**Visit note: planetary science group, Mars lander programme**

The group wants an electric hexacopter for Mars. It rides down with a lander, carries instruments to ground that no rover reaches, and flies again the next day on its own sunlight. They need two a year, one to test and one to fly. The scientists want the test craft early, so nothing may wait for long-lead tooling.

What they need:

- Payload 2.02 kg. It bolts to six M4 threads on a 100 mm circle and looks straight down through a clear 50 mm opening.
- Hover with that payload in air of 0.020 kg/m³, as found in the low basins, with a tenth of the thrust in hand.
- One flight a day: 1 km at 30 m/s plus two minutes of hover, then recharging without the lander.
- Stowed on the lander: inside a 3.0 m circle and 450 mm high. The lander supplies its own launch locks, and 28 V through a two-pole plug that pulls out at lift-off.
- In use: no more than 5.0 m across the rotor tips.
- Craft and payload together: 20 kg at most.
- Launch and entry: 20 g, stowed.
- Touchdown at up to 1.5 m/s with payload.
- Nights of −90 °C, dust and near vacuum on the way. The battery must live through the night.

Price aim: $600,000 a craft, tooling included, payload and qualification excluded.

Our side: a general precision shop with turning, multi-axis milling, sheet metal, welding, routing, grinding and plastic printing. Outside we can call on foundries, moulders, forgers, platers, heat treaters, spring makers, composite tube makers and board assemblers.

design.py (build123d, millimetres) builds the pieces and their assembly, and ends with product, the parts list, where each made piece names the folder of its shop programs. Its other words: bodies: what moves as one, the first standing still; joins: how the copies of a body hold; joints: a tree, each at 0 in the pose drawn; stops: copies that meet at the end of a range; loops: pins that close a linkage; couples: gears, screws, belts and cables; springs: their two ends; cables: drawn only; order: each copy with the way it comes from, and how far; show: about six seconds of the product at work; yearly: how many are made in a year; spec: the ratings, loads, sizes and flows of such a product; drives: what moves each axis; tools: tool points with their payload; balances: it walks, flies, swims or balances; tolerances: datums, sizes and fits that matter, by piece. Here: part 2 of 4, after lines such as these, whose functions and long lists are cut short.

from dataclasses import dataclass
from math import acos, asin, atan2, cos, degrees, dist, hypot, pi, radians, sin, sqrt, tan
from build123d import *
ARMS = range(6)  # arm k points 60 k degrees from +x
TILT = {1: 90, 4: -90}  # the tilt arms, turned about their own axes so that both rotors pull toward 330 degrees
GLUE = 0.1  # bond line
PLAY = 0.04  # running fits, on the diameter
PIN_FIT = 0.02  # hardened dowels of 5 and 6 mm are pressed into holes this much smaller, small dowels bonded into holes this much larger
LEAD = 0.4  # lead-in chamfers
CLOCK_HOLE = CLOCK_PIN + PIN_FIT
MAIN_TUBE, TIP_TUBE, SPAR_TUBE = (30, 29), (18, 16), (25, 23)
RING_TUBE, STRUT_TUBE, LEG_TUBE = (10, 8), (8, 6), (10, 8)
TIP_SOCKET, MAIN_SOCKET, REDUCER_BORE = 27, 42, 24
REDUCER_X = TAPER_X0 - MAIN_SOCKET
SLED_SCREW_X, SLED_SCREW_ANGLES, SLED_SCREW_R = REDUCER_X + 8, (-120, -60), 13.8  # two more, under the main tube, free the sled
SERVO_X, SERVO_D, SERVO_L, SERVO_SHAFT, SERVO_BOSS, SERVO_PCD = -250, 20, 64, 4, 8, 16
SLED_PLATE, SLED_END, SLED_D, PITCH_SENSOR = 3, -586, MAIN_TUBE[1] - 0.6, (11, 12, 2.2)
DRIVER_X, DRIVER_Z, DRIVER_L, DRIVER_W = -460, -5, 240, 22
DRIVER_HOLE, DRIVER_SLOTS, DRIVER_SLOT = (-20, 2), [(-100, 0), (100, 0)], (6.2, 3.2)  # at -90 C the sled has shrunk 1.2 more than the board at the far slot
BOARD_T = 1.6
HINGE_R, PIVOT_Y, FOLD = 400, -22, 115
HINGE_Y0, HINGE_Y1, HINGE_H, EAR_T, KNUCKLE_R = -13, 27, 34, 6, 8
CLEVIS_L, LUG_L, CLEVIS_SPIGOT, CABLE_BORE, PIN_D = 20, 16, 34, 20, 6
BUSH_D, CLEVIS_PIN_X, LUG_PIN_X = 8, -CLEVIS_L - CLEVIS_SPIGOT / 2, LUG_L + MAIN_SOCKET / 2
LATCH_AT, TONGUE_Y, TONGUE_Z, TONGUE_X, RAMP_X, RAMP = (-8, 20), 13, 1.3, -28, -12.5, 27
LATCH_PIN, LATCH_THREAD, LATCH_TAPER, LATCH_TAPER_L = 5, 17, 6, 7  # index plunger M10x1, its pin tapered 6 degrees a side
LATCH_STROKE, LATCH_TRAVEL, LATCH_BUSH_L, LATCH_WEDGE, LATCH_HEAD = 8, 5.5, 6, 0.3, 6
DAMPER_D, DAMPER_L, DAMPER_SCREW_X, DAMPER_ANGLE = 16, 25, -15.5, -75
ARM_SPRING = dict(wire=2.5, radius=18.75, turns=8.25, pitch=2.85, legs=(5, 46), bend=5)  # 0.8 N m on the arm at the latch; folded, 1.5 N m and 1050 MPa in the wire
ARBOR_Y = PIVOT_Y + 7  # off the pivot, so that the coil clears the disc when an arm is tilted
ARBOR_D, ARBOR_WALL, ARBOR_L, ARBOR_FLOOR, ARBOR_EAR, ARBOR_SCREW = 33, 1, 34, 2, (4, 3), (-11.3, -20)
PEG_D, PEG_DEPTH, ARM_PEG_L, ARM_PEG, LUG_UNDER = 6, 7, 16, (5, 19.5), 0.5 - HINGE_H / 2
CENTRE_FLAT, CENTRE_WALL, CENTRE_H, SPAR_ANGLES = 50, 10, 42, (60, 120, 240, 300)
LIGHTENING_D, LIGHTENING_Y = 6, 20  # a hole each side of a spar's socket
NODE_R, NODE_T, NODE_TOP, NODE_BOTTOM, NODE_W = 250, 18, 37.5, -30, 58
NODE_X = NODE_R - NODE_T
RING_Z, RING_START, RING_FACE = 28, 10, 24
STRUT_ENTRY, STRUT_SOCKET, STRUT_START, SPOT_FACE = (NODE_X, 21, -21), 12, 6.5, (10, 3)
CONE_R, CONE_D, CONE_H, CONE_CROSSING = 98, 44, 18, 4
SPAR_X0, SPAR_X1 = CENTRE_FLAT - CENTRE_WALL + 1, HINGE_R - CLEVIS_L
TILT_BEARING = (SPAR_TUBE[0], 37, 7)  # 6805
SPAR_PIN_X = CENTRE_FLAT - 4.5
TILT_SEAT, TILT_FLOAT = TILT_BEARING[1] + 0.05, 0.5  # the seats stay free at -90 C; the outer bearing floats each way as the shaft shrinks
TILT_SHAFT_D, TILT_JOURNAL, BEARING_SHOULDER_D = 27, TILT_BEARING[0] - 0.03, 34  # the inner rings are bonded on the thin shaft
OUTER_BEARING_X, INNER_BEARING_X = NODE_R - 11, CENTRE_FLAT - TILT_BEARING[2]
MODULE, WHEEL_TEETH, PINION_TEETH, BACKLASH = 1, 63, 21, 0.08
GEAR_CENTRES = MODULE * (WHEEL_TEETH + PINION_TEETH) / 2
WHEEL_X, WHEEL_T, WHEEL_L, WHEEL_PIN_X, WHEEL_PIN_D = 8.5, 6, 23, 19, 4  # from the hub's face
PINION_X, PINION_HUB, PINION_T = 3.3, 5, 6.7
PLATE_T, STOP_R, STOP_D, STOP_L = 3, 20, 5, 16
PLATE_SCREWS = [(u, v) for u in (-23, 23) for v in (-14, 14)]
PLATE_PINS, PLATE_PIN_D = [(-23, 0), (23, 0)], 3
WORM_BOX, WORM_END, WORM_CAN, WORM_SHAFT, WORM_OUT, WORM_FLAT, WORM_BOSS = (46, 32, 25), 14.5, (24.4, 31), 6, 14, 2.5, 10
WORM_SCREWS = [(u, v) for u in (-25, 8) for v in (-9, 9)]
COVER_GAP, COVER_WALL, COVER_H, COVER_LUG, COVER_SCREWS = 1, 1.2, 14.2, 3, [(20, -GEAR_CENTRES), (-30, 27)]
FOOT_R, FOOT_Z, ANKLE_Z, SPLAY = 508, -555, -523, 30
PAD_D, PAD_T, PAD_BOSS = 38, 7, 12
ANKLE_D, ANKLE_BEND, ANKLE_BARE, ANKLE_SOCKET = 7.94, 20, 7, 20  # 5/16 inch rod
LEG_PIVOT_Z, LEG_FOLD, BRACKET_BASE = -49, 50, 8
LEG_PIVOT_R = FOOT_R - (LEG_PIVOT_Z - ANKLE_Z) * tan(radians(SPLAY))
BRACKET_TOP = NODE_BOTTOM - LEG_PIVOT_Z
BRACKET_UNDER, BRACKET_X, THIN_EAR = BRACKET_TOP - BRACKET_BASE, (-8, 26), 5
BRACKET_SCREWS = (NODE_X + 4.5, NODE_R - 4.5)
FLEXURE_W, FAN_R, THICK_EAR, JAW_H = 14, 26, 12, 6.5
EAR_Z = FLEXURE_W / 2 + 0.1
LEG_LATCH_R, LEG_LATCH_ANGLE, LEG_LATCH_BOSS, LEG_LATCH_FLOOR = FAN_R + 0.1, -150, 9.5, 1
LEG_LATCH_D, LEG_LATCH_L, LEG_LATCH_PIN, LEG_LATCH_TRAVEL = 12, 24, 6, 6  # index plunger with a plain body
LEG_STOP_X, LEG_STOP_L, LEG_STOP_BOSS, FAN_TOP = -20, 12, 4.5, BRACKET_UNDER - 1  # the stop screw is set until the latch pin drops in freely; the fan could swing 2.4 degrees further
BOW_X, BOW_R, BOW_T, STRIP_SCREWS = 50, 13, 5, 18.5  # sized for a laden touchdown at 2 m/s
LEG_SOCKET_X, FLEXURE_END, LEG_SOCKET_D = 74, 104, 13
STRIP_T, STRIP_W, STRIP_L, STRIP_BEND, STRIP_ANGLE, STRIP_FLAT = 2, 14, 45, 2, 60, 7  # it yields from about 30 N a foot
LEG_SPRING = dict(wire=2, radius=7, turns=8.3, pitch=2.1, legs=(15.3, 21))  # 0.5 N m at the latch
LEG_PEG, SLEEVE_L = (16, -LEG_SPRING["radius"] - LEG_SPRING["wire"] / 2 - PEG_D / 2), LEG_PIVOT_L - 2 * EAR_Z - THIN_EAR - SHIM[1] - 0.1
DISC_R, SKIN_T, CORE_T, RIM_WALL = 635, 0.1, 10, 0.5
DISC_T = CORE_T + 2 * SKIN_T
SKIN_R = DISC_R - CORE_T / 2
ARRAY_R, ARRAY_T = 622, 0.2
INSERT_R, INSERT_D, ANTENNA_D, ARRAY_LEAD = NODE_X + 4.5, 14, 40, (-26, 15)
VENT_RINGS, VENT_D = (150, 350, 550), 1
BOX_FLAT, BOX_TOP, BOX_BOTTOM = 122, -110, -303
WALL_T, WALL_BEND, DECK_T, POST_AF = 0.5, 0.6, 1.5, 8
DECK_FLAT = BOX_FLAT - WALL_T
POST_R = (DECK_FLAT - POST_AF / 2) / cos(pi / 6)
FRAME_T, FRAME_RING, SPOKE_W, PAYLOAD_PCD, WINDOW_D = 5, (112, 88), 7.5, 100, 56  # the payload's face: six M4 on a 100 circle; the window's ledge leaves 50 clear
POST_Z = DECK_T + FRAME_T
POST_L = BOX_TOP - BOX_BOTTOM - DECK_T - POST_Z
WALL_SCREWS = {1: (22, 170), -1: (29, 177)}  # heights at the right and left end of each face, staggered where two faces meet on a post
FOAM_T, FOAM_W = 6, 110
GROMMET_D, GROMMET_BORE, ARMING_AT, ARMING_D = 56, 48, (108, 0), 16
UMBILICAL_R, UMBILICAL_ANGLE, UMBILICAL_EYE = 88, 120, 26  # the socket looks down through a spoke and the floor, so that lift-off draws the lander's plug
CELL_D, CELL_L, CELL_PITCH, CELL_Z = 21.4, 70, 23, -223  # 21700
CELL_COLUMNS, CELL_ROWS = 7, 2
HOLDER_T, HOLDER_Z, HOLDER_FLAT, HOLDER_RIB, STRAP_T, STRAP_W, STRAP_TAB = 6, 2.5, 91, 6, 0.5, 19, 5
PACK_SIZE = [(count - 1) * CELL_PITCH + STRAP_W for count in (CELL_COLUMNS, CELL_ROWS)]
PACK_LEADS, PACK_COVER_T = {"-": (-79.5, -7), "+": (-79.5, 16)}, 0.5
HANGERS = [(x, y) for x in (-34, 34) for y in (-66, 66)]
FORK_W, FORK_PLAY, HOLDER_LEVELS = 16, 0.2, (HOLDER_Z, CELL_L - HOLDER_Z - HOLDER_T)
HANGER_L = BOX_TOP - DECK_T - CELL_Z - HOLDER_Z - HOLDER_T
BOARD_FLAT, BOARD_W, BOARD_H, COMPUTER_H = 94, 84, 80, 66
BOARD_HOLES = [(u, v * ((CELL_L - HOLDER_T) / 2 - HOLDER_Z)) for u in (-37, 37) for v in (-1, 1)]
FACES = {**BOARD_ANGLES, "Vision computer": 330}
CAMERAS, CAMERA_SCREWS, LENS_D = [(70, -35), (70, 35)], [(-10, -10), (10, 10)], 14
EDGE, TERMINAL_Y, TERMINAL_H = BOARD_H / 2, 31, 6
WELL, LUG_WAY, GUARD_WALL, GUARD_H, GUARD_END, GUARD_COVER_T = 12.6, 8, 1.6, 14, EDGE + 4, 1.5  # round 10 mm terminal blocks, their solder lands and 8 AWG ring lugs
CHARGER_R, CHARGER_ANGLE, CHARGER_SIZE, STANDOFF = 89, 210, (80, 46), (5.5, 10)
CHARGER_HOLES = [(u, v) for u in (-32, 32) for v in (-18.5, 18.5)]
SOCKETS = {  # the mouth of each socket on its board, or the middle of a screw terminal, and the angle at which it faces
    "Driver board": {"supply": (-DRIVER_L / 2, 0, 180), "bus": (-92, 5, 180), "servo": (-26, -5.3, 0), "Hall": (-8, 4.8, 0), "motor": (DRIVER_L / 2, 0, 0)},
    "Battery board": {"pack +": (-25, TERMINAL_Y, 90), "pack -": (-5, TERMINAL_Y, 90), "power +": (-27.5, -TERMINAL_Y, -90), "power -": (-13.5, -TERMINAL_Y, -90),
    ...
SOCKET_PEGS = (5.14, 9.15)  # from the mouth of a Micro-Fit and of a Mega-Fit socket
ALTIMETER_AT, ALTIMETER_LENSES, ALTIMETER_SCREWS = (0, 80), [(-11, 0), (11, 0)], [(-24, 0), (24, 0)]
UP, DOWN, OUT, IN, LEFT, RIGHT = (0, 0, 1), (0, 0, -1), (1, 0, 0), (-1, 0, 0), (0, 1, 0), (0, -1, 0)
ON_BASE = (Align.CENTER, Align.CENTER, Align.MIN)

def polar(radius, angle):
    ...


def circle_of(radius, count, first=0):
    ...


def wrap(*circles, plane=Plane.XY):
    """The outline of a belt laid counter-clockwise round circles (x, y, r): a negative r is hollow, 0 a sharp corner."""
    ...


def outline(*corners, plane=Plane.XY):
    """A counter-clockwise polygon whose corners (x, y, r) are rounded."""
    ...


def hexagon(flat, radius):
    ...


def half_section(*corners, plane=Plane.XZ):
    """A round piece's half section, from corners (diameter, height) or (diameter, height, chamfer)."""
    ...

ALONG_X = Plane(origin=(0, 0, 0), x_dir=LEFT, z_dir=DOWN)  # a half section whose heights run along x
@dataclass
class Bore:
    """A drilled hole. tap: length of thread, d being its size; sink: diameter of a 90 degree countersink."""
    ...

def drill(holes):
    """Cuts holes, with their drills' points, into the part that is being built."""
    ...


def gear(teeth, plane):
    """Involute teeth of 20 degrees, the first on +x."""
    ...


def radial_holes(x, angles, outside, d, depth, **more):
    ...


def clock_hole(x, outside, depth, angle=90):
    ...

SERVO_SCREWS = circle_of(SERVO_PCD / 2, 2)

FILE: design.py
def make_servo_sled():
    """Carries the pitch servo and the rotor's driver board inside the main tube. Its nose is piloted in the reducer and held by two set screws."""
    nose, inside, plate, tip = REDUCER_BORE - 0.4, SLED_D - 3, SERVO_X + SLED_PLATE, REDUCER_X + 14
    with BuildPart() as part:
        revolve(half_section((inside, SLED_END), (SLED_D, SLED_END, 0.5), (SLED_D, REDUCER_X), (nose, REDUCER_X), (nose, tip, 0.5), (nose - 2.6, tip), (nose - 2.6, plate),
                             (SERVO_BOSS + 0.4, plate), (SERVO_BOSS + 0.4, SERVO_X), (inside, SERVO_X), plane=ALONG_X), Axis.X)
        with BuildSketch(Plane.YZ.offset(REDUCER_X)):
            Circle(nose / 2 - 1)
            with Locations((0, -6.5)):
                Rectangle(nose, nose, align=(Align.CENTER, Align.MIN), mode=Mode.SUBTRACT)
        extrude(amount=tip - REDUCER_X)  # the pad that the set screws bear on
        with Locations((SERVO_X, 0, DRIVER_Z - 2.5)):
            Box(SERVO_X - SLED_END - 4, SLED_D + 2, SLED_D, align=(Align.MAX, Align.CENTER, Align.MIN), mode=Mode.SUBTRACT)
        with Locations((SERVO_X, 0, PITCH_SENSOR[1] / 2)):
            Box(tip - SERVO_X, SLED_D + 2, SLED_D, align=(Align.MIN, Align.CENTER, Align.MIN), mode=Mode.SUBTRACT)  # way for the leads and the key
        with Locations(*[(DRIVER_X + x, y, DRIVER_Z) for x, y in (DRIVER_HOLE, *DRIVER_SLOTS)]):
            Cylinder(3, DRIVER_Z + inside / 2 + 0.3, align=(Align.CENTER, Align.CENTER, Align.MAX))
        with Locations(*[Plane(origin=(SLED_SCREW_X, *polar(SLED_SCREW_R - 4, angle)), z_dir=(0, *polar(1, angle))) for angle in SLED_SCREW_ANGLES]):
            Cylinder(1.6, 4, align=ON_BASE, mode=Mode.SUBTRACT)
        drill([Bore((plate, y, z), IN, 2.3, SLED_PLATE + 1) for y, z in SERVO_SCREWS] + [Bore((DRIVER_X + x, y, DRIVER_Z), DOWN, 1.7, 6.5) for x, y in (DRIVER_HOLE, *DRIVER_SLOTS)])
    return part.part


def make_driver_board():
    with BuildPart() as part:
        with BuildSketch():
            Rectangle(DRIVER_L, DRIVER_W)
            with Locations(DRIVER_HOLE):
                Circle(1.35, mode=Mode.SUBTRACT)
            with Locations(*DRIVER_SLOTS):
                SlotOverall(*DRIVER_SLOT, mode=Mode.SUBTRACT)
        extrude(amount=BOARD_T)
    return part.part


HINGE_TOP, SLOT_Y = HINGE_H / 2, TONGUE_Y - 0.5
KNUCKLE_Y, KNUCKLE_LAND = PIVOT_Y + KNUCKLE_R, 3.8  # a flat where each knuckle leaves its butt face
CLEVIS_END, LUG_END = -CLEVIS_L - CLEVIS_SPIGOT, LUG_L + MAIN_SOCKET
DAMPER_SCREW = (polar(DAMPER_SCREW_X, DAMPER_ANGLE)[0], PIVOT_Y + polar(DAMPER_SCREW_X, DAMPER_ANGLE)[1])
CLEVIS_HOLES = [Bore((0, PIVOT_Y, HINGE_TOP), DOWN, BUSH_D, HINGE_H + 1, ream=True, sink=BUSH_D + 2 * LEAD),
                Bore((*LATCH_AT, -HINGE_TOP), UP, 10, LATCH_THREAD + 3, tap=LATCH_THREAD + 2, pitch=1),
                Bore((*ARBOR_SCREW, -HINGE_TOP), UP, 3, EAR_T + 2, tap=EAR_T + 2),
                Bore((*DAMPER_SCREW, -HINGE_TOP), UP, 3, 8, tap=7),
                *clock_hole(CLEVIS_PIN_X, SPAR_TUBE[1] - 2 * GLUE, 3.5)]


def cable_way(x0, x1, flared):
    """The bore for an arm's cables, flared at the butt face so that they can swing."""
    way = 1 if x1 > x0 else -1
    return half_section((0, x0), (CABLE_BORE + 2 * flared, x0), (CABLE_BORE, x0 + way * flared), (CABLE_BORE, x1), (0, x1), plane=ALONG_X)


def make_hinge_clevis():
    """The fixed half: two ears whose corners stop the folded arm, and a step for the lug's tongue."""
    reach = HINGE_Y0 - PIVOT_Y
    stop = [(polar(reach, 90 - FOLD)[0] + polar(s, -FOLD)[0], PIVOT_Y + polar(reach, 90 - FOLD)[1] + polar(s, -FOLD)[1], 0) for s in (6, 2)]
    spigot = SPAR_TUBE[1] - 2 * GLUE
    with BuildPart() as part:
        extrude(wrap((0, HINGE_Y1, 0), (-CLEVIS_L, HINGE_Y1, 0), (-CLEVIS_L + 6, PIVOT_Y - 2, 6), *stop, (0, PIVOT_Y, KNUCKLE_R), (KNUCKLE_LAND, KNUCKLE_Y, 0), (0, KNUCKLE_Y, 0)), HINGE_TOP, both=True)
        with Locations((0, HINGE_Y0, 0)):
            Box(3 * CLEVIS_L, 3 * KNUCKLE_R, HINGE_H - 2 * EAR_T, align=(Align.CENTER, Align.MAX, Align.CENTER), mode=Mode.SUBTRACT)
        with Locations((0, SLOT_Y, 0)):
            Box(3 * CLEVIS_L, HINGE_Y1, HINGE_H, align=(Align.CENTER, Align.MIN, Align.MIN), mode=Mode.SUBTRACT)
        revolve(half_section((0, CLEVIS_END), (spigot, CLEVIS_END, LEAD), (spigot, -CLEVIS_L), (0, -CLEVIS_L), plane=ALONG_X), Axis.X)
        revolve(cable_way(0, CLEVIS_END, 1), Axis.X, mode=Mode.SUBTRACT)
        drill(CLEVIS_HOLES)
    return part.part


KNUCKLE_H, RAMP_TOP = HINGE_H - 2 * EAR_T - 0.2, TONGUE_Z + (RAMP_X - TONGUE_X) * tan(radians(RAMP))
LATCH_SEAT = (LATCH_AT[0] + LATCH_WEDGE, LATCH_AT[1])
LUG_HOLES = [Bore((0, PIVOT_Y, KNUCKLE_H / 2), DOWN, PIN_D, KNUCKLE_H + 1, ream=True),
             Bore((*ARM_PEG, LUG_UNDER), UP, PEG_D - PIN_FIT, PEG_DEPTH + 0.5, ream=True),
             Bore((*LATCH_SEAT, TONGUE_Z), UP, BUSH_D, LATCH_BUSH_L + 0.5, ream=True),
             Bore((*LATCH_SEAT, HINGE_TOP), DOWN, 5, 11, tap=10, pitch=0.5),
             Bore((0, PIVOT_Y - KNUCKLE_R, 0), LEFT, 4, KNUCKLE_R, tap=KNUCKLE_R - 1.2),
             *clock_hole(LUG_PIN_X, MAIN_TUBE[1] - 2 * GLUE, 2.5)]
LUG_BORE = (MAIN_TUBE[1] - 2.5, LUG_L + 4)  # diameter and floor


def make_hinge_lug():
    """The swinging half: a knuckle, and a tongue whose ramp presses the latch pin back until it springs into its bush and works the switch."""
    spigot = MAIN_TUBE[1] - 2 * GLUE
    with BuildPart() as part:
        extrude(outline((0, HINGE_Y0, 0), (LUG_L, HINGE_Y0, 0), (LUG_L, MAIN_TUBE[0] / 2 + 1, 0), (4, HINGE_Y1, 0), (0, HINGE_Y1, 0), plane=Plane.XY.offset(LUG_UNDER)), HINGE_TOP - LUG_UNDER)
        extrude(wrap((0, PIVOT_Y, KNUCKLE_R), (LUG_L, -MAIN_TUBE[0] / 2 - 2, 0), (LUG_L, HINGE_Y0, 0), (0, HINGE_Y0, 0), (0, KNUCKLE_Y, 0), (-KNUCKLE_LAND, KNUCKLE_Y, 0)), KNUCKLE_H / 2, both=True)
        extrude(outline((0, TONGUE_Z, 0), (0, HINGE_TOP, 0), (TONGUE_X, HINGE_TOP, 0), (TONGUE_X, RAMP_TOP, 0), (RAMP_X, TONGUE_Z, 0), plane=Plane.XZ.offset(-HINGE_Y1)), HINGE_Y1 - TONGUE_Y)
        revolve(half_section((0, LUG_L), (spigot, LUG_L), (spigot, LUG_END, LEAD), (0, LUG_END), plane=ALONG_X), Axis.X)
        revolve(cable_way(0, LUG_END, 1), Axis.X, mode=Mode.SUBTRACT)
        revolve(half_section((0, LUG_BORE[1]), LUG_BORE, (LUG_BORE[0], LUG_END), (0, LUG_END), plane=ALONG_X), Axis.X, mode=Mode.SUBTRACT)
        drill(LUG_HOLES)
    return part.part


PIN_END, PIN_FLAT, PIN_FLAT_L = -HINGE_TOP - ARBOR_FLOOR - 11, 2, 10
PIN_FLATS = [(PIN_END, PIN_FLAT_L, PIN_FLAT), (-3, 6, PIN_FLAT + 0.5)]  # start, length, and distance from the axis


def turned_hinge_pin():
    d = PIN_D - PLAY
    with BuildPart() as part:
        revolve(half_section((0, PIN_END), (d, PIN_END, LEAD), (d, HINGE_TOP), (9, HINGE_TOP), (9, HINGE_TOP + 1.5, LEAD), (0, HINGE_TOP + 1.5)), Axis.Z)
    return part.part


def make_hinge_pin():
    """Turns with the lug; one flat takes the set screw, the other drives the damper."""
    with BuildPart() as part:
        add(turned_hinge_pin())
        for z, length, depth in PIN_FLATS:
            with Locations((0, -depth, z)):
                Box(PIN_D, PIN_D, length, align=(Align.CENTER, Align.MAX, Align.MIN), mode=Mode.SUBTRACT)
    return part.part


def torsion_spring(wire, radius, turns, pitch, legs, bend=0, left=False):
    """Wound up z from +x, with a straight leg at each end. bend: the radius at which the first leg is turned down, as a tang."""
    coil, arcs = Helix(pitch, pitch * turns, radius, lefthand=left, mode=Mode.PRIVATE), round(2 * turns)
    with BuildPart() as part:
        with BuildSketch(Plane(origin=coil @ 0, z_dir=coil % 0)):
            Circle(wire / 2)
        sweep(path=Wire([coil.trim(i / arcs, (i + 1) / arcs) for i in range(arcs)]), is_frenet=True)
        for end, length in zip((0, 1), legs):
            way = (coil % end).project_to_plane(Plane.XY).normalized() * (2 * end - 1)
            with BuildLine() as leg:
                if bend and not end:
                    arc = TangentArc(coil @ end, coil @ end + (way + DOWN) * bend, tangent=way)
                    Line(arc @ 1, arc @ 1 + Vector(DOWN) * length)
                else:
                    Line(coil @ end, coil @ end + way * length)
            with BuildSketch(Plane(origin=coil @ end, z_dir=coil % end)):
                Circle(wire / 2)
            sweep(path=leg.line)
    return part.part


def make_arm_spring():
    """Left-handed, so that folding winds it tighter. Its tang sits in the arbor's ear, and its leg bears on the lug's peg, 26 to 39 along."""
    return torsion_spring(**ARM_SPRING, left=True)


PEG_REACH = (ARM_PEG[0], ARM_PEG[1] - ARBOR_Y)
SPRING_LEAVES = degrees(atan2(*PEG_REACH[::-1]) + acos((ARM_SPRING["radius"] + (ARM_SPRING["wire"] + PEG_D) / 2) / hypot(*PEG_REACH)))  # where the leg leaves the coil
SPRING_STARTS = SPRING_LEAVES + 360 * (ARM_SPRING["turns"] % 1)
TANG_R = hypot(ARM_SPRING["radius"], ARM_SPRING["bend"])
TANG_AT = polar(TANG_R, SPRING_STARTS + degrees(asin(ARM_SPRING["bend"] / TANG_R)))
ARBOR_HOLES = [Bore((0, PIVOT_Y - ARBOR_Y, 0), DOWN, BUSH_D + PIN_FIT + PLAY, ARBOR_FLOOR + 1, ream=True, sink=BUSH_D + 2 * LEAD),
               *[Bore((x, y - ARBOR_Y, 0), DOWN, 3.2, ARBOR_FLOOR + 1) for x, y in (ARBOR_SCREW, DAMPER_SCREW)],
               Bore((*TANG_AT, -ARBOR_L), UP, ARM_SPRING["wire"] + 0.2, ARBOR_EAR[1] + 1)]


def turned_spring_arbor(rim=2 * (TANG_R + ARBOR_EAR[0]) + 1):
    """rim: the diameter of the flange from which the ear is cut."""
    bore, ear = ARBOR_D - 2 * ARBOR_WALL, ARBOR_EAR[1] - ARBOR_L
    with BuildPart() as part:
        revolve(half_section((0, 0), (ARBOR_D, 0, LEAD), (ARBOR_D, ear), (rim, ear), (rim, -ARBOR_L), (bore, -ARBOR_L, LEAD), (bore, -ARBOR_FLOOR), (0, -ARBOR_FLOOR)), Axis.Z)
    return part.part


def make_spring_arbor():
    """A cup under the clevis, piloted on the lower bush. It carries the whole coil and anchors its tang; the damper stands free inside it, and takes torque alone."""
    with BuildPart() as part:
        add(turned_spring_arbor())
        extrude(wrap((0, 0, ARBOR_D / 2 + 1), (*TANG_AT, ARBOR_EAR[0])), -ARBOR_L, mode=Mode.INTERSECT)
        drill(ARBOR_HOLES)
    return part.part


def make_leg_spring():
    return torsion_spring(**LEG_SPRING)


# ================================================================ truss
CENTRE_HOLES = [*[Bore((side * CENTRE_FLAT, u, v), (-side, 0, 0), 3, 7.5, tap=6) for side in (1, -1) for u, v in PLATE_SCREWS],
                *[Bore((side * CENTRE_FLAT, u, v), (-side, 0, 0), PLATE_PIN_D, 6, ream=True) for side in (1, -1) for u, v in PLATE_PINS],
                *[Bore((*polar(SPAR_PIN_X, angle), CENTRE_H / 2), DOWN, CLOCK_HOLE, 10, ream=True) for angle in SPAR_ANGLES],
                *[Bore(tuple(Vector(CENTRE_FLAT - CENTRE_WALL / 2, side * LIGHTENING_Y, CENTRE_H / 2).rotate(Axis.Z, angle)), DOWN, LIGHTENING_D, CENTRE_H + 1)
                  for angle in SPAR_ANGLES for side in (1, -1)]]


def make_centre_hub():
    """A hexagonal ring: four sockets for spars, and along x two seats for the tilt shafts' bearings."""
    inner = CENTRE_FLAT - CENTRE_WALL - 4
    with BuildPart() as part:
        with BuildSketch():
            add(hexagon(CENTRE_FLAT, 3), rotation=30)
            add(hexagon(CENTRE_FLAT - CENTRE_WALL, 9), rotation=30, mode=Mode.SUBTRACT)
        extrude(amount=CENTRE_H / 2, both=True)
        for angle in range(0, 360, 60):
            seat = TILT_SEAT if angle % 180 == 0 else SPAR_TUBE[0] + GLUE
            floor = [(BEARING_SHOULDER_D, inner), (BEARING_SHOULDER_D, INNER_BEARING_X), (seat, INNER_BEARING_X)] if angle % 180 == 0 else [(seat, inner)]
            section = half_section((0, inner), *floor, (seat, CENTRE_FLAT - LEAD), (seat + 2 * LEAD, CENTRE_FLAT), (0, CENTRE_FLAT), plane=ALONG_X)
            revolve(Rot(0, 0, angle) * section, Axis((0, 0, 0), (*polar(1, angle), 0)), mode=Mode.SUBTRACT)
        drill(CENTRE_HOLES)
    return part.part


def strut_line(side):
    """From the point where two struts cross in a keel cone to where one of them enters a node: start, way and length."""
    start = Vector(*polar(CONE_R, side * 30), BOX_TOP + CONE_CROSSING)
    run = Vector(STRUT_ENTRY[0], side * STRUT_ENTRY[1], STRUT_ENTRY[2]) - start
    return start, run.normalized(), run.length


def node_holes():
    holes = [Bore((INSERT_R, 0, NODE_TOP), DOWN, 4, 12.5, tap=11), *[Bore((x, 0, NODE_BOTTOM), UP, 4, 8.8, tap=7.4) for x in BRACKET_SCREWS]]
    for side in (1, -1):
        way = Vector(*polar(1, side * 120))
        holes.append(Bore(tuple(Vector(NODE_R, 0, RING_Z) + way * RING_FACE), tuple(-way), RING_TUBE[0] + 2 * GLUE, RING_FACE + 10))
    return holes


def strut_socket(side):
    """It starts on the floor of a spot face."""
    start, way, length = strut_line(side)
    return Bore(tuple(start + way * (length + SPOT_FACE[1])), tuple(way), STRUT_TUBE[0] + 2 * GLUE, STRUT_SOCKET - SPOT_FACE[1])


NODE_LIGHTENING = [Bore((NODE_X, side * 8.7, -23.3), OUT, 9, NODE_T + 1) for side in (1, -1)]
NODE_STEP = 19  # down to here the top corners are cut square to the ring tubes


def node(waist, way):
    """A corner of the truss: ring tubes above, struts and a leg below, the spar through its middle."""
    side = [(NODE_W / 2, NODE_BOTTOM, 4), (NODE_W / 2, -14, 4), (waist, -8, 6), (waist, 11, 6), (NODE_W / 2 - 2, NODE_STEP + 3, 0), (NODE_W / 2 - 2, NODE_TOP, 0)]
    with BuildPart() as part:
        extrude(outline(*side, *[(-y, z, r) for y, z, r in side[::-1]], plane=Plane.YZ.offset(NODE_X)), NODE_T)
        for angle in (120, -120):
            with Locations(Location((NODE_R + polar(RING_FACE, angle)[0], polar(RING_FACE, angle)[1], NODE_STEP), angle)):
                Box(NODE_T, 3 * NODE_T, 2 * NODE_T, align=(Align.MIN, Align.CENTER, Align.MIN), mode=Mode.SUBTRACT)
        revolve(half_section((0, NODE_X), (way[0][0] + 2 * LEAD, NODE_X), (way[0][0], NODE_X + LEAD), *way, (0, NODE_R), plane=ALONG_X), Axis.X, mode=Mode.SUBTRACT)
        sockets = [strut_socket(side) for side in (1, -1)]
        with Locations(*[Plane(origin=socket.at, z_dir=-Vector(socket.along)) for socket in sockets]):
            Cylinder(SPOT_FACE[0] / 2, NODE_T, align=ON_BASE, mode=Mode.SUBTRACT)
        drill(node_holes() + sockets + NODE_LIGHTENING)
    return part.part


def make_node():
    return node(15.5, [(SPAR_TUBE[0] + GLUE, NODE_R)])


def make_tilt_node():
    shoulder = OUTER_BEARING_X + TILT_BEARING[2] + TILT_FLOAT
    return node(22.5, [(TILT_SEAT, shoulder), (BEARING_SHOULDER_D, shoulder), (BEARING_SHOULDER_D, NODE_R)])


def cone_holes():
    holes = [Bore((0, 0, 0), UP, 4.5, 9), Bore((0, 0, CONE_H), DOWN, 4, 10, tap=10)]
    for side in (1, -1):
        way = strut_line(side)[1].rotate(Axis.Z, -side * 30)
        holes.append(Bore(tuple(Vector(0, 0, CONE_CROSSING) + way * 18), tuple(-way), STRUT_TUBE[0] + 2 * GLUE, 35))
    return holes


def turned_keel_cone():
    with BuildPart() as part:
        revolve(half_section((0, 0), (CONE_D - 1, 0), (CONE_D - 1, 1), (CONE_D - 2 * CONE_H * tan(pi / 6), CONE_H), (0, CONE_H)), Axis.Z)
    return part.part


def make_keel_cone():
    """Two struts cross in it, square to its side; the box hangs under it."""
    with BuildPart() as part:
        add(turned_keel_cone())
        drill(cone_holes())
    return part.part


# ================================================================ tilt drive
TILT_SHAFT_HOLES = [*radial_holes(CENTRE_FLAT + WHEEL_PIN_X, (0, 180), SPAR_TUBE[0], WHEEL_PIN_D, 3, ream=True),
                    *[hole for tilt in TILT.values() for hole in clock_hole(HINGE_R + CLEVIS_PIN_X, SPAR_TUBE[0], 2, tilt / 2)]]  # one for each side of the craft
TILT_SHAFT_BORE = SPAR_TUBE[1]


def turned_tilt_shaft():
    d, shoulder = TILT_JOURNAL, CENTRE_FLAT + WHEEL_L
    with BuildPart() as part:
        revolve(half_section((TILT_SHAFT_BORE, INNER_BEARING_X), (d, INNER_BEARING_X, 0.3), (d, shoulder), (TILT_SHAFT_D, shoulder), (TILT_SHAFT_D, OUTER_BEARING_X), (d, OUTER_BEARING_X),
                             (d, SPAR_X1, 0.3), (TILT_SHAFT_BORE, SPAR_X1), plane=ALONG_X), Axis.X)
    return part.part


def make_tilt_shaft():
    with BuildPart() as part:
        add(turned_tilt_shaft())
        drill(TILT_SHAFT_HOLES)
    return part.part


WHEEL_HUB_D = 33
WHEEL_HOLES = [Bore((STOP_R, 0, WHEEL_X + WHEEL_T), DOWN, STOP_D - PIN_FIT, WHEEL_T + 1, ream=True),
               *[Bore((x, y, WHEEL_X + WHEEL_T), DOWN, 8, WHEEL_T + 1) for x, y in circle_of(22.5, 10)[1:]],
               *[Bore((side * WHEEL_HUB_D / 2, 0, WHEEL_PIN_X), (-side, 0, 0), WHEEL_PIN_D, 6, ream=True) for side in (1, -1)]]


def turned_tilt_wheel():
    bore, tip, back = TILT_BEARING[0], MODULE * (WHEEL_TEETH + 2), WHEEL_X + WHEEL_T
    with BuildPart() as part:
        revolve(half_section((bore, 0, 0.3), (28.5, 0), (28.5, WHEEL_X), (tip, WHEEL_X), (tip, back), (WHEEL_HUB_D, back), (WHEEL_HUB_D, WHEEL_L, LEAD), (bore, WHEEL_L, 0.3)), Axis.Z)
    return part.part


def make_tilt_wheel():
    with BuildPart() as part:
        add(turned_tilt_wheel())
        extrude(gear(WHEEL_TEETH, Plane.XY), WHEEL_L, mode=Mode.INTERSECT)
        drill(WHEEL_HOLES)
    return part.part


PINION_HUB_D, PINION_FLAT, PINION_PILOT = 15, WORM_FLAT + 0.02, 4.9
PINION_HOLES = [Bore((PINION_HUB_D / 2, 0, PINION_HUB / 2), IN, 3, 8, tap=6.5)]


def turned_tilt_pinion():
    tip, end = MODULE * (PINION_TEETH + 2), PINION_HUB + PINION_T
    with BuildPart() as part:
        revolve(half_section((PINION_PILOT, 0), (PINION_HUB_D, 0, 0.3), (PINION_HUB_D, PINION_HUB), (tip, PINION_HUB), (tip, end), (PINION_PILOT, end)), Axis.Z)
    return part.part


def make_tilt_pinion():
    """Its D-shaped bore carries the torque; the set screw only keeps it on."""
    with BuildPart() as part:
        add(turned_tilt_pinion())
        extrude(gear(PINION_TEETH, Plane.XY), PINION_HUB + PINION_T, mode=Mode.INTERSECT)
        with BuildSketch():
            Circle(WORM_SHAFT / 2 + 0.01)
            with Locations((PINION_FLAT, 0)):
                Rectangle(WORM_SHAFT, WORM_SHAFT, align=(Align.MIN, Align.CENTER), mode=Mode.SUBTRACT)
        extrude(amount=PINION_HUB + PINION_T, mode=Mode.SUBTRACT)
        drill(PINION_HOLES)
    return part.part


WHEEL_TIP, PINION_TIP = (MODULE * (teeth + 2) / 2 for teeth in (WHEEL_TEETH, PINION_TEETH))
PLATE_HOLES = [Bore((0, -GEAR_CENTRES, PLATE_T), DOWN, WORM_BOSS, PLATE_T + 1, ream=True), *[Bore((x, y, PLATE_T), DOWN, PLATE_PIN_D + PIN_FIT, PLATE_T + 1, ream=True) for x, y in PLATE_PINS],
               *[Bore((x, y, PLATE_T), DOWN, 3, PLATE_T + 1.5, tap=PLATE_T + 1.5) for x, y in COVER_SCREWS],
               *[Bore((x, y - GEAR_CENTRES, PLATE_T), DOWN, 3.4, PLATE_T + 1, sink=6.8) for x, y in WORM_SCREWS]]

def cut_tilt_plate():
    side = [(polar(r, 45)[0] + polar(STOP_D / 2, -45)[0], polar(r, 45)[1] + polar(STOP_D / 2, -45)[1]) for r in (5, STOP_R + STOP_D / 2 + 1)]
    low_left, _, low_right, _ = ((u, v - GEAR_CENTRES, 6) for u, v in WORM_SCREWS)
    with BuildPart() as part:
        with BuildSketch():
            add(wrap(low_left, low_right, (*COVER_SCREWS[0], 4.5), (0, 0, WHEEL_TIP + COVER_GAP + COVER_WALL), (*COVER_SCREWS[1], 4.5), (-30, -5, 4.5)))
            Circle(15.5, mode=Mode.SUBTRACT)
            with BuildLine():
                Polyline((-side[1][0], side[1][1]), (-side[0][0], side[0][1]), *side)
                ThreePointArc(side[1], (0, hypot(*side[1])), (-side[1][0], side[1][1]))
            make_face(mode=Mode.SUBTRACT)
            with Locations(*PLATE_SCREWS):
                Circle(1.7, mode=Mode.SUBTRACT)
        extrude(amount=PLATE_T)
    return part.part


def make_tilt_plate():
    """Holds the gearmotor under the hub and keeps the bearing in; the ends of its notch are the tilt's hard stops. Two dowels and the gearmotor's boss set the gears' centres."""
    with BuildPart() as part:
        add(cut_tilt_plate())
        drill(PLATE_HOLES)
    return part.part


def make_gear_cover():
    """Keeps dust off the tilt gears. It slides back along the shaft to free pinion and gearmotor."""
    belt = lambda gap: wrap((0, 0, WHEEL_TIP + gap), (0, -GEAR_CENTRES, PINION_TIP + gap))
    with BuildPart() as part:
        extrude(belt(COVER_GAP + COVER_WALL), COVER_H + COVER_WALL)
        fillet(part.faces().sort_by(Axis.Z)[-1].edges(), 1)
        for x, y in COVER_SCREWS:
            extrude(wrap((x, y, 4), (0, y / 2, 10)), COVER_LUG)
        extrude(belt(COVER_GAP), COVER_H, mode=Mode.SUBTRACT)
        Cylinder(WHEEL_HUB_D / 2 + 0.4, 2 * COVER_H, align=ON_BASE, mode=Mode.SUBTRACT)
        drill([Bore((x, y, COVER_LUG), DOWN, 3.4, COVER_LUG + 1) for x, y in COVER_SCREWS])
    return part.part


# ================================================================ legs
BRACKET_Z = (-EAR_Z - THICK_EAR, EAR_Z + THIN_EAR, 16)
BRACKET_SEAT = (7.5, 4.3)  # counterbore: diameter and depth
LEG_LATCH_AT, LEG_LATCH_Z = polar(LEG_LATCH_R, LEG_LATCH_ANGLE), -EAR_Z - LEG_LATCH_FLOOR
LEG_LATCH_HOLE = Bore((*LEG_LATCH_AT, LEG_LATCH_Z), UP, LEG_LATCH_PIN + 0.1, LEG_LATCH_FLOOR + JAW_H + 1)
LEG_LATCH_SCREW = Bore((*polar(LEG_LATCH_R + LEG_LATCH_BOSS, LEG_LATCH_ANGLE), BRACKET_Z[0] + 5), (*polar(-1, LEG_LATCH_ANGLE), 0), 4, 6.5, tap=5.5)
LEG_STOP_HOLE = Bore((LEG_STOP_X, BRACKET_TOP, 0), RIGHT, 4, BRACKET_BASE + 2, tap=BRACKET_BASE + 2)
BRACKET_HOLES = [Bore((0, 0, BRACKET_Z[1]), DOWN, PIN_D + 0.05, THIN_EAR + 1, ream=True), Bore((0, 0, -EAR_Z), DOWN, 5, THICK_EAR + 1, tap=11.5),
                 LEG_LATCH_HOLE, LEG_LATCH_SCREW, LEG_STOP_HOLE,
                 *[Bore((x - LEG_PIVOT_R, BRACKET_TOP, 0), RIGHT, 4.3, BRACKET_BASE + 1) for x in BRACKET_SCREWS]]


def make_leg_bracket():
    """A clevis under a node: x outward, y up, z along the pivot. The thick ear carries the latch, and the jaw that backs its pin; a lug over the fan takes the stop screw."""
    x0, x1 = BRACKET_X
    with BuildPart() as part:
        extrude(outline((x0, BRACKET_UNDER, 0), (x1, BRACKET_UNDER, 0), (x1, BRACKET_UNDER + 3, 0), (NODE_R - LEG_PIVOT_R + 2, BRACKET_TOP, 0), (x0, BRACKET_TOP, 0),
                        plane=Plane.XY.offset(BRACKET_Z[0])), BRACKET_Z[2] - BRACKET_Z[0])
        extrude(wrap((*LEG_LATCH_AT, LEG_LATCH_BOSS), (0, 0, -x0), (x1, BRACKET_UNDER, 0), (x0, BRACKET_TOP, 0), plane=Plane.XY.offset(BRACKET_Z[0])), THICK_EAR)
        extrude(wrap((0, 0, -x0), (-x0, BRACKET_UNDER, 0), (x0, BRACKET_UNDER, 0), plane=Plane.XY.offset(EAR_Z)), THIN_EAR)
        with Locations((x0, BRACKET_UNDER, -EAR_Z)):
            Box(x0 - LEG_STOP_X + LEG_STOP_BOSS, BRACKET_BASE, LEG_STOP_BOSS + EAR_Z, align=(Align.MAX, Align.MIN, Align.MIN))
        with BuildSketch(Plane.XY.offset(-EAR_Z)):
            with Locations(LEG_LATCH_AT):
                Circle(LEG_LATCH_BOSS)
            Circle(FAN_R + 0.2, mode=Mode.SUBTRACT)
        extrude(amount=JAW_H)
        with Locations((*LEG_LATCH_AT, LEG_LATCH_Z)):
            Cylinder(LEG_LATCH_D / 2, THICK_EAR, align=(Align.CENTER, Align.CENTER, Align.MAX), mode=Mode.SUBTRACT)
        with BuildSketch(Plane.XZ.offset(-BRACKET_UNDER)):
            with Locations(*[(x - LEG_PIVOT_R, 0) for x in BRACKET_SCREWS]):
                Circle(BRACKET_SEAT[0] / 2)
        extrude(amount=-BRACKET_SEAT[1], mode=Mode.SUBTRACT)
        drill(BRACKET_HOLES)
    return part.part


LEG_ANGLE = SPLAY - 90  # the leg's axis, from the outward horizontal
KEY_ANGLE = LEG_LATCH_ANGLE - LEG_ANGLE  # of the groove in the fan, from the leg's axis
FLEXURE_HOLES = [Bore((0, 0, FLEXURE_W / 2), DOWN, PIN_D + 0.05, FLEXURE_W + 1, ream=True),
                 *[Bore((*polar(14.5, KEY_ANGLE + aside), FLEXURE_W / 2), DOWN, 9, FLEXURE_W + 1) for aside in (-40, 8)],
                 Bore((*LEG_PEG, FLEXURE_W / 2), DOWN, 5, FLEXURE_W + 1, tap=11.5),
                 *[Bore((BOW_X + side * STRIP_SCREWS, FLEXURE_W / 2, 0), RIGHT, 3, 8, tap=7) for side in (1, -1)],
                 Bore((FLEXURE_END, 0, 0), IN, LEG_TUBE[0] + 2 * GLUE, FLEXURE_END - LEG_SOCKET_X - 1)]


def make_leg_flexure():
    """Hinge lug, landing spring and socket in one; x runs down the leg. Pivot bore and fan are dry lubricated at assembly, against galling."""
    half, bow = FLEXURE_W / 2, BOW_R + BOW_T
    tail = polar(hypot(4, FAN_TOP), degrees(atan2(FAN_TOP, -4)) - LEG_ANGLE)
    corner = polar(FAN_R, degrees(asin(BRACKET_UNDER / FAN_R)) - LEG_FOLD - LEG_ANGLE)  # meets the bracket when folded
    rim = [polar(FAN_R, angle) for angle in (180 - degrees(asin(FAN_TOP / FAN_R)) - LEG_ANGLE, KEY_ANGLE - 20, KEY_ANGLE + 14)]  # the latch pin rides on it until the leg is open
    with BuildPart() as part:
        with BuildSketch() as plan:
            add(wrap((0, 0, KNUCKLE_R), (*tail, 0), (*rim[0], 0), (*rim[2], 0), (*LEG_PEG, 5.5), (FAN_R, -half, 0), (FAN_R, half, 0), (*corner, 0)))
            with BuildLine():
                ThreePointArc(*rim)
                Line(rim[2], rim[0])
            make_face()
            with Locations((FAN_R - 1, 0)):
                Rectangle(LEG_SOCKET_X - FAN_R + 1, FLEXURE_W, align=(Align.MIN, Align.CENTER))
            with Locations((BOW_X, 0)):
                Circle(bow)
                with Locations((0, half)):
                    Rectangle(2 * bow, bow, align=(Align.CENTER, Align.MIN), mode=Mode.SUBTRACT)
                Circle(BOW_R, mode=Mode.SUBTRACT)
                Rectangle(2 * BOW_R, bow, align=(Align.CENTER, Align.MIN), mode=Mode.SUBTRACT)
            fillet([v for v in plan.vertices() if abs(abs(v.Y) - half) < 0.01 and (abs(v.X - FAN_R) < 0.01 or v.Y < 0 and v.X < LEG_SOCKET_X - 1)], 2.2)
            with Locations(polar(LEG_LATCH_R, KEY_ANGLE)):
                Circle(LEG_LATCH_PIN / 2 + 0.15, mode=Mode.SUBTRACT)
        extrude(amount=half, both=True)
        revolve(half_section((0, LEG_SOCKET_X), (LEG_SOCKET_D, LEG_SOCKET_X), (LEG_SOCKET_D, FLEXURE_END, LEAD), (0, FLEXURE_END), plane=ALONG_X), Axis.X)
        drill(FLEXURE_HOLES)
    return part.part


STRIP_HALF_SPAN = (2 * STRIP_BEND + STRIP_T) * sin(radians(STRIP_ANGLE)) + STRIP_FLAT * cos(radians(STRIP_ANGLE))


def make_leg_damper():
    """A soft aluminium vee across the flexure, which yields on landing."""
    foot = (-STRIP_HALF_SPAN, STRIP_BEND + STRIP_T)
    crown = (0, foot[1] - (2 * STRIP_BEND + STRIP_T) * cos(radians(STRIP_ANGLE)) + STRIP_FLAT * sin(radians(STRIP_ANGLE)))
    end = STRIP_L / 2
    with BuildPart() as part:
        extrude(wrap((-end, 0, 0), (*foot, foot[1]), (*crown, -STRIP_BEND), (-foot[0], foot[1], foot[1]), (end, 0, 0), (end, STRIP_T, 0), (-foot[0], foot[1], -STRIP_BEND),
                     (*crown, foot[1]), (*foot, -STRIP_BEND), (-end, STRIP_T, 0), plane=Plane.XZ), STRIP_W / 2, both=True)
        drill([Bore((side * STRIP_SCREWS, 0, STRIP_T), DOWN, 3.4, STRIP_T + 1) for side in (1, -1)])
    return part.part


ANKLE_DROP = ANKLE_Z - FOOT_Z - 2  # from the kink to the floor of the pad's socket


def make_ankle():
    """Its origin is the kink; the leg comes down from -x."""
    with BuildPart() as part:
        with BuildLine() as path:
            x, z = polar(ANKLE_BARE + ANKLE_SOCKET, 90 + SPLAY)
            FilletPolyline((0, 0, -ANKLE_DROP), (0, 0, 0), (x, 0, z), radius=ANKLE_BEND)
        with BuildSketch(Plane.XY.offset(-ANKLE_DROP)):
            Circle(ANKLE_D / 2)
        sweep(path=path.line)
    return part.part


def make_foot():
    with BuildPart() as part:
        revolve(half_section((0, 0), (PAD_D, 0, 1.5), (PAD_D, PAD_T - 2.5, 1), (PAD_BOSS + 3, PAD_T), (PAD_BOSS - 1, PAD_T + 3), (8, PAD_T + 3), (8, 2), (0, 2)), Axis.Z)
    return part.part


# ================================================================ disc
def disc_layer(radius, thickness):
    with BuildPart() as part:
        with BuildSketch():
            Circle(radius)
            Circle(ANTENNA_D / 2 + GLUE, mode=Mode.SUBTRACT)
            with PolarLocations(INSERT_R, 6):
                Circle(INSERT_D / 2 + GLUE, mode=Mode.SUBTRACT)
            with Locations(ARRAY_LEAD):
                Circle(4, mode=Mode.SUBTRACT)
        extrude(amount=thickness)
    return part.part


CORE_R = DISC_R - CORE_T - GLUE
VENTS = [vent for radius in VENT_RINGS for vent in circle_of(radius, 12)]


def make_disc_skin():
    """Pinholes vent the core; the array covers those of the upper skin."""
    with BuildPart() as part:
        add(disc_layer(SKIN_R, SKIN_T))
        with Locations(*VENTS):
            Cylinder(VENT_D / 2, SKIN_T, align=ON_BASE, mode=Mode.SUBTRACT)
    return part.part


def make_disc_core():
    """Honeycomb, potted round the inserts and the antenna."""
    return disc_layer(CORE_R, CORE_T)


def make_disc_rim():
    with BuildPart() as part:
        Torus(SKIN_R, CORE_T / 2)
        Torus(SKIN_R, CORE_T / 2 - RIM_WALL, mode=Mode.SUBTRACT)
    return part.part


def make_disc_insert():
    with BuildPart() as part:
        revolve(half_section((4.5, 0), (INSERT_D, 0, 0.2), (INSERT_D, DISC_T, 0.2), (9.1, DISC_T), (4.5, DISC_T - 2.3)), Axis.Z)
    return part.part


def make_solar_array():
    with BuildPart() as part:
        with BuildSketch():
            Circle(ARRAY_R)
            Circle(ANTENNA_D / 2 + GLUE, mode=Mode.SUBTRACT)
            with PolarLocations(INSERT_R, 6):
                Circle(5, mode=Mode.SUBTRACT)
        extrude(amount=ARRAY_T)
    return part.part


# ================================================================ box
CONES, UMBILICAL_AT = circle_of(CONE_R, 6, 30), polar(UMBILICAL_R, UMBILICAL_ANGLE)
POSTS = [polar(POST_R - (0.1 if angle % 180 else 0), angle) for angle in range(0, 360, 60)]  # four stand back from the walls' bends
DECK_LEADS = {"antenna": (0, 0, 2.5), "array": (*polar(21, 120), 3),  # where each lead rises through the grommet, and its diameter
              **{f"{name} {k + 1}": (*polar(r, 60 * k + aside), d) for name, r, aside, d in (("power", 10, 0, 4.5), ("bus", 14, 19, 2.5), ("switch", 21, 40, 1.5)) for k in ARMS},
              **{f"{name} {t + 1}": (*polar(21, 60 * k + aside), d) for name, aside, d in (("motor", -60, 3), ("encoder", 0, 2.5)) for t, k in enumerate(TILT)}}


def box_plate(holes, flat=DECK_FLAT - 0.3, corner=2, thickness=DECK_T):
    with BuildPart() as part:
        with BuildSketch():
            add(hexagon(flat, corner))
            for places, d in holes:
                with Locations(*places):
                    Circle(d / 2, mode=Mode.SUBTRACT)
        extrude(amount=thickness)
    return part.part


def make_deck():
    return box_plate([(POSTS + HANGERS, 3.4), (CONES, 4.5), ([(0, 0)], GROMMET_D), ([ARMING_AT], ARMING_D + 0.2)])


def make_deck_liner():
    return box_plate([(HANGERS + CONES, POST_AF + 3), ([(0, 0)], GROMMET_D + 8), ([ARMING_AT], ARMING_D + 8)], DECK_FLAT - FOAM_T - 0.5, 25, FOAM_T)


def make_wall_liner():
    """Notched to pass the cell holders' forks; y runs down."""
    with BuildPart() as part:
        Box(FOAM_W, BOX_TOP - BOX_BOTTOM - 2 * DECK_T - 1, FOAM_T, align=ON_BASE)
        with Locations(*[(side * FOAM_W / 2, (BOX_TOP + BOX_BOTTOM - HOLDER_T) / 2 - CELL_Z - z) for side in (1, -1) for z in HOLDER_LEVELS]):
            Box(FORK_W / 2, HOLDER_T + 2, FOAM_T, align=ON_BASE, mode=Mode.SUBTRACT)
    return part.part


def around(centres, offsets):
    return [(x + u, y + v) for x, y in centres for u, v in offsets]


def make_floor():
    """Also the tray of the sensors; the payload looks through its middle."""
    standoffs = [tuple(Vector(u, v + CHARGER_R).rotate(Axis.Z, CHARGER_ANGLE - 90))[:2] for u, v in CHARGER_HOLES]
    screws = around(CAMERAS, CAMERA_SCREWS) + around([ALTIMETER_AT], ALTIMETER_SCREWS) + standoffs
    return box_plate([(POSTS + screws, 3.4), (CAMERAS + around([ALTIMETER_AT], ALTIMETER_LENSES), LENS_D + 0.4), ([(0, 0)], WINDOW_D - 6), ([UMBILICAL_AT], ARMING_D + 0.2)])


FRAME_HOLES = [*[Bore((x, y, FRAME_T), DOWN, 3.4, FRAME_T + 1) for x, y in POSTS], *[Bore((x, y, FRAME_T), DOWN, 4, FRAME_T + 2, tap=FRAME_T + 2) for x, y in circle_of(PAYLOAD_PCD / 2, 6)]]


def cut_payload_frame():
    with BuildPart() as part:
        with BuildSketch():
            for x, y in POSTS:
                add(wrap((0, 0, SPOKE_W / 2), (x, y, SPOKE_W / 2)))
            Circle(FRAME_RING[0] / 2)
            Circle(FRAME_RING[1] / 2, mode=Mode.SUBTRACT)
            with Locations(UMBILICAL_AT):
                Circle(UMBILICAL_EYE / 2)
                Circle(ARMING_D / 2 + 0.1, mode=Mode.SUBTRACT)
        extrude(amount=FRAME_T)
    return part.part


def make_payload_frame():
    """Takes the payload's weight straight to the posts, and stiffens the floor."""
    with BuildPart() as part:
        add(cut_payload_frame())
        drill(FRAME_HOLES)
    return part.part


WALL_SIDE, WALL_GAP = 2 * DECK_FLAT * tan(pi / 6), 0.2
WALL_FACES = (30, 90, 150)
WALL_HOLES = [Bore(tuple(Vector(BOX_FLAT, -side * hypot(*POSTS[(face - 30 * side) // 60]) / 2, z).rotate(Axis.Z, face)), (*polar(-1, face), 0), 2.2, 1)
              for face in WALL_FACES for side, heights in WALL_SCREWS.items() for z in heights]


def make_box_wall():
    """Three faces of the box, each screwed to its two posts as a shear panel; it comes off to lay the boards bare."""
    end = [(WALL_SIDE / 2 + polar(WALL_SIDE - WALL_GAP, -60)[0] + polar(t, 30)[0], DECK_FLAT + polar(WALL_SIDE - WALL_GAP, -60)[1] + polar(t, 30)[1], 0) for t in (0, WALL_T)]
    outer, inner = (BOX_FLAT * tan(pi / 6), BOX_FLAT, WALL_BEND + WALL_T), (WALL_SIDE / 2, DECK_FLAT, WALL_BEND)
    right = [inner, *end, outer]
    with BuildPart() as part:
        extrude(outline(*right, *[(-x, y, r) for x, y, r in right[::-1]]), BOX_TOP - BOX_BOTTOM)
        drill(WALL_HOLES)
    return part.part


def pillar_holes(length):
    return [Bore((0, 0, 0), UP, 3, 10, tap=8), Bore((0, 0, length), DOWN, 3, 10, tap=8)]


BOX_POST_HOLES = pillar_holes(POST_L) + [Bore((*polar(POST_AF / 2, side * 30), z - POST_Z), (*polar(-1, side * 30), 0), 2, POST_AF + 1, tap=POST_AF + 1)
                                         for side, heights in WALL_SCREWS.items() for z in heights]


def pillar(length, holes):
    with BuildPart() as part:
        with BuildSketch():
            RegularPolygon(POST_AF / 2, 6, major_radius=False)
        extrude(amount=length)
        drill(holes)
    return part.part


def make_box_post():
    return pillar(POST_L, BOX_POST_HOLES)


def make_battery_hanger():
    return pillar(HANGER_L, pillar_holes(HANGER_L))


def cell_at(column, row):
    return (column - (CELL_COLUMNS - 1) / 2) * CELL_PITCH, (row - (CELL_ROWS - 1) / 2) * CELL_PITCH


CELLS = [(column, row) for column in range(CELL_COLUMNS) for row in range(CELL_ROWS)]
STRAPS = [(column, row) for column in range(CELL_COLUMNS - 1) for row in range(CELL_ROWS)]  # from odd columns on top, from even ones below
UPPER_TAPS = [cell_at(column + 0.5, row) for column, row in STRAPS if column % 2]
LOWER_TAPS = [cell_at(column + 0.5, row) for column, row in STRAPS if column % 2 == 0] + [cell_at(CELL_COLUMNS - 1, 0)]


def cell_holder(hanger_hole):
    """Holds one end of every cell, and the boards round its edge. Its forks lead side loads into the six posts, 50 N each at 20 g, and leave it free to shrink."""
    bosses = [Location((0, 0, 0), angle) * Pos(BOARD_FLAT, u, HOLDER_T / 2) for angle in FACES.values() for u, _ in BOARD_HOLES[::2]]
    with BuildPart() as part:
        with BuildSketch():
            add(hexagon(HOLDER_FLAT, 5))
            add(hexagon(HOLDER_FLAT - HOLDER_RIB, 5), mode=Mode.SUBTRACT)
            RectangleRounded(CELL_COLUMNS * CELL_PITCH + 2 * HOLDER_RIB, CELL_ROWS * CELL_PITCH + HOLDER_RIB, 3)
            with GridLocations(2 * HANGERS[-1][0], 0, 2, 1):
                Rectangle(HOLDER_RIB, 2 * HOLDER_FLAT - HOLDER_RIB)
            with Locations(*HANGERS):
                Circle(POST_AF)
                Circle(hanger_hole / 2, mode=Mode.SUBTRACT)
            with PolarLocations(POST_R, 6):
                add(outline((-38, -FORK_W / 2, 0), (-1, -FORK_W / 2, 0), (2, -2.8, 0), (2, 2.8, 0), (-1, FORK_W / 2, 0), (-38, FORK_W / 2, 0)))
                RectangleRounded(POST_AF + 4, POST_AF + FORK_PLAY, 2, mode=Mode.SUBTRACT)
            with Locations(*[cell_at(*cell) for cell in CELLS]):
                Circle(CELL_D / 2 + 0.2, mode=Mode.SUBTRACT)
        extrude(amount=HOLDER_T)
        with Locations(*bosses):
            Box(BOARD_FLAT - HOLDER_FLAT + HOLDER_RIB + 2, 7, HOLDER_T, align=(Align.MAX, Align.CENTER, Align.CENTER))
        drill([Bore(tuple(boss.position), tuple((boss * Pos(IN)).position - boss.position), 2.3, 9) for boss in bosses])
    return part.part


def make_upper_cell_holder():
    return cell_holder(POST_AF + 2)


def make_lower_cell_holder():
    return cell_holder(3.4)


def strap(columns, rows, tab=0):
    """Cut from strip that comes nickel-plated, and welded across that many cells; a tab takes a lead, or widens it for the whole current."""
    with BuildPart() as part:
        with BuildSketch():
            with Locations((-tab / 2, 0)):
                RectangleRounded((columns - 1) * CELL_PITCH + STRAP_W + abs(tab), (rows - 1) * CELL_PITCH + STRAP_W, 3)
        extrude(amount=STRAP_T)
    return part.part


def make_cell_strap():
    return strap(2, 1)


def make_cross_strap():
    return strap(1, CELL_ROWS, -STRAP_TAB)


def make_terminal_strap():
    return strap(1, 1, STRAP_TAB)


def make_pack_cover():
    """Lies on the upper straps, so that nothing dropped can short them."""
    with BuildPart() as part:
        with BuildSketch():
            with Locations((-STRAP_TAB / 2 - 1, 0)):
                RectangleRounded(PACK_SIZE[0] + STRAP_TAB + 2, PACK_SIZE[1] + 2, 3)
            for places, d in ((UPPER_TAPS, 3), (PACK_LEADS.values(), 6.5)):
                with Locations(*places):
                    Circle(d / 2, mode=Mode.SUBTRACT)
        extrude(amount=PACK_COVER_T)
    return part.part


POLES = [SOCKETS["Battery board"][f"pack {pole}"][:2] for pole in "+-"]
GUARD_SCREWS = [((POLES[0][0] + POLES[1][0]) / 2, y) for y in (TERMINAL_Y - 3, GUARD_END - 4.5)]


def guard_plan():
    left, right, low = POLES[0][0] - WELL / 2 - GUARD_WALL, POLES[1][0] + WELL / 2 + GUARD_WALL, TERMINAL_Y - WELL / 2 - GUARD_WALL
    return outline((left, low, 2), (right, low, 2), (right, GUARD_END, 2), (left, GUARD_END, 2))


def make_terminal_guard():
    """A well for each of the pack's poles, deeper than its screw stands; the lug's barrel lies in a slot, and can't turn."""
    with BuildPart() as part:
        with BuildSketch():
            add(guard_plan())
            with Locations(*POLES):
                RectangleRounded(WELL, WELL, 0.5, mode=Mode.SUBTRACT)
                Rectangle(LUG_WAY, GUARD_END, align=(Align.CENTER, Align.MIN), mode=Mode.SUBTRACT)
        extrude(amount=GUARD_H)
        drill([Bore((x, y, GUARD_H), DOWN, 1.7, 6.5) for x, y in GUARD_SCREWS])
    return part.part


def make_terminal_cover():
    with BuildPart() as part:
        extrude(guard_plan(), GUARD_COVER_T)
        drill([Bore((x, y, GUARD_COVER_T), DOWN, 2.5, GUARD_COVER_T + 1) for x, y in GUARD_SCREWS])
    return part.part


def box_board(name, micro_fit=(), mega_fit=(), size=(BOARD_W, BOARD_H), holes=BOARD_HOLES):
    """Four screw holes, and a hole for the peg of each of these sockets."""
    pegs = [(*SOCKETS[name][socket], behind) for sockets, behind in zip((micro_fit, mega_fit), SOCKET_PEGS) for socket in sockets]
    with BuildPart() as part:
        with BuildSketch():
            Rectangle(*size)
            with Locations(*holes):
                Circle(1.6, mode=Mode.SUBTRACT)
            for x, y, facing, behind in pegs:
                with Locations(Vector(x, y) - polar(behind, facing)):
                    Circle(1.5, mode=Mode.SUBTRACT)
        extrude(amount=BOARD_T)
    return part.part


def make_battery_board():
    return box_board("Battery board", ["charger"])


def make_charger_board():
    return box_board("Charger board", SOCKETS["Charger board"], size=CHARGER_SIZE, holes=CHARGER_HOLES)


def make_power_board():
    return box_board("Power board", ["flight", "navigation", "payload"], [f"arm {k + 1}" for k in ARMS])


def make_flight_board():
    return box_board("Flight board", ["supply"])


def make_navigation_board():
    return box_board("Navigation board", ["supply", "motor 1", "motor 2"])


def make_radio_board():
    return box_board("Radio board")


# ================================================================ bought parts, modelled simply
def round_part(*corners):
    with BuildPart() as part:
        revolve(half_section(*corners), Axis.Z)
    return part.part


def tube(size, length):
    return round_part((size[1], 0), (size[0], 0), (size[0], length), (size[1], length))


def screw(d, length, top, key, *head):
    """A shank down from z = 0, under a head with a hexagon socket."""
    with BuildPart() as part:
        revolve(half_section((0, -length), (d, -length, 0.12 * d), *head, (0, top)), Axis.Z)
        with BuildSketch(Plane.XY.offset(top)):
            RegularPolygon(key / 2, 6, major_radius=False)
        extrude(amount=-0.35 * d, mode=Mode.SUBTRACT)
    return part.part


def cap_screw(d, length):
    head, key = {2: (3.8, 1.5), 3: (5.5, 2.5), 4: (7, 3)}[d]
    return screw(d, length, d, key, (d, 0), (head, 0), (head, d, 0.1 * d))


def button_screw(d, length):
    return screw(d, length, 0.55 * d, {3: 2, 4: 2.5, 5: 3}[d], (d, 0), (1.9 * d, 0), (1.9 * d, 0.1 * d), (1.5 * d, 0.38 * d), (0.9 * d, 0.55 * d))


def countersunk_screw(d, length):
    return screw(d, length, 0, {3: 2, 4: 2.5}[d], (d, -0.62 * d), (2.24 * d, 0))


def set_screw(d, length):
    return screw(d, length, 0, d / 2, (d, 0))


def pan_screw(d, length):
    return round_part((0, -length), (d, -length, 0.12 * d), (d, 0), (2 * d, 0), (2 * d, 0.5 * d), (1.2 * d, 0.8 * d), (0, 0.8 * d))


def tapping_screw(d, length):
    return round_part((0, -length), (0.2 * d, -length), (d, 0.8 * d - length), (d, 0), (1.9 * d, 0), (1.9 * d, 0.48 * d), (1.25 * d, 0.83 * d), (0, 0.83 * d))


SHOULDER_SCREWS = {4: (3, 7, 7, 3, 2), 6: (5, 9.5, 10, 4.5, 3)}  # thread, its length, head, its height, key


def shoulder_screw(d, length):
    thread, reach, head, height, key = SHOULDER_SCREWS[d]
    return screw(thread, reach, length + height, key, (thread, 0), (d, 0), (d, length), (head, length), (head, length + height, 0.3))


def dowel(d, length):
    return round_part((0, 0), (d, 0, 0.1 * d), (d, length, 0.1 * d), (0, length))


def hardened_dowel(d, length):
    """Its lead is at z = 0."""
    lead = {2: 0.35, 5: 0.8, 6: 1.2}[d]
    with BuildPart() as part:
        revolve(half_section((0, 0), (d - 2 * lead * tan(radians(15)), 0), (d, lead), (d, length), (0, length)), Axis.Z)
        fillet(part.edges().filter_by(GeomType.CIRCLE).sort_by(Axis.Z)[-1], 0.08 * d)
    return part.part


def drilled_tube(size, x0, x1, holes):
    with BuildPart() as part:
        with BuildSketch(Plane.YZ.offset(x0)):
            Circle(size[0] / 2)
            Circle(size[1] / 2, mode=Mode.SUBTRACT)
        extrude(amount=x1 - x0)
        drill(holes)
    return part.part
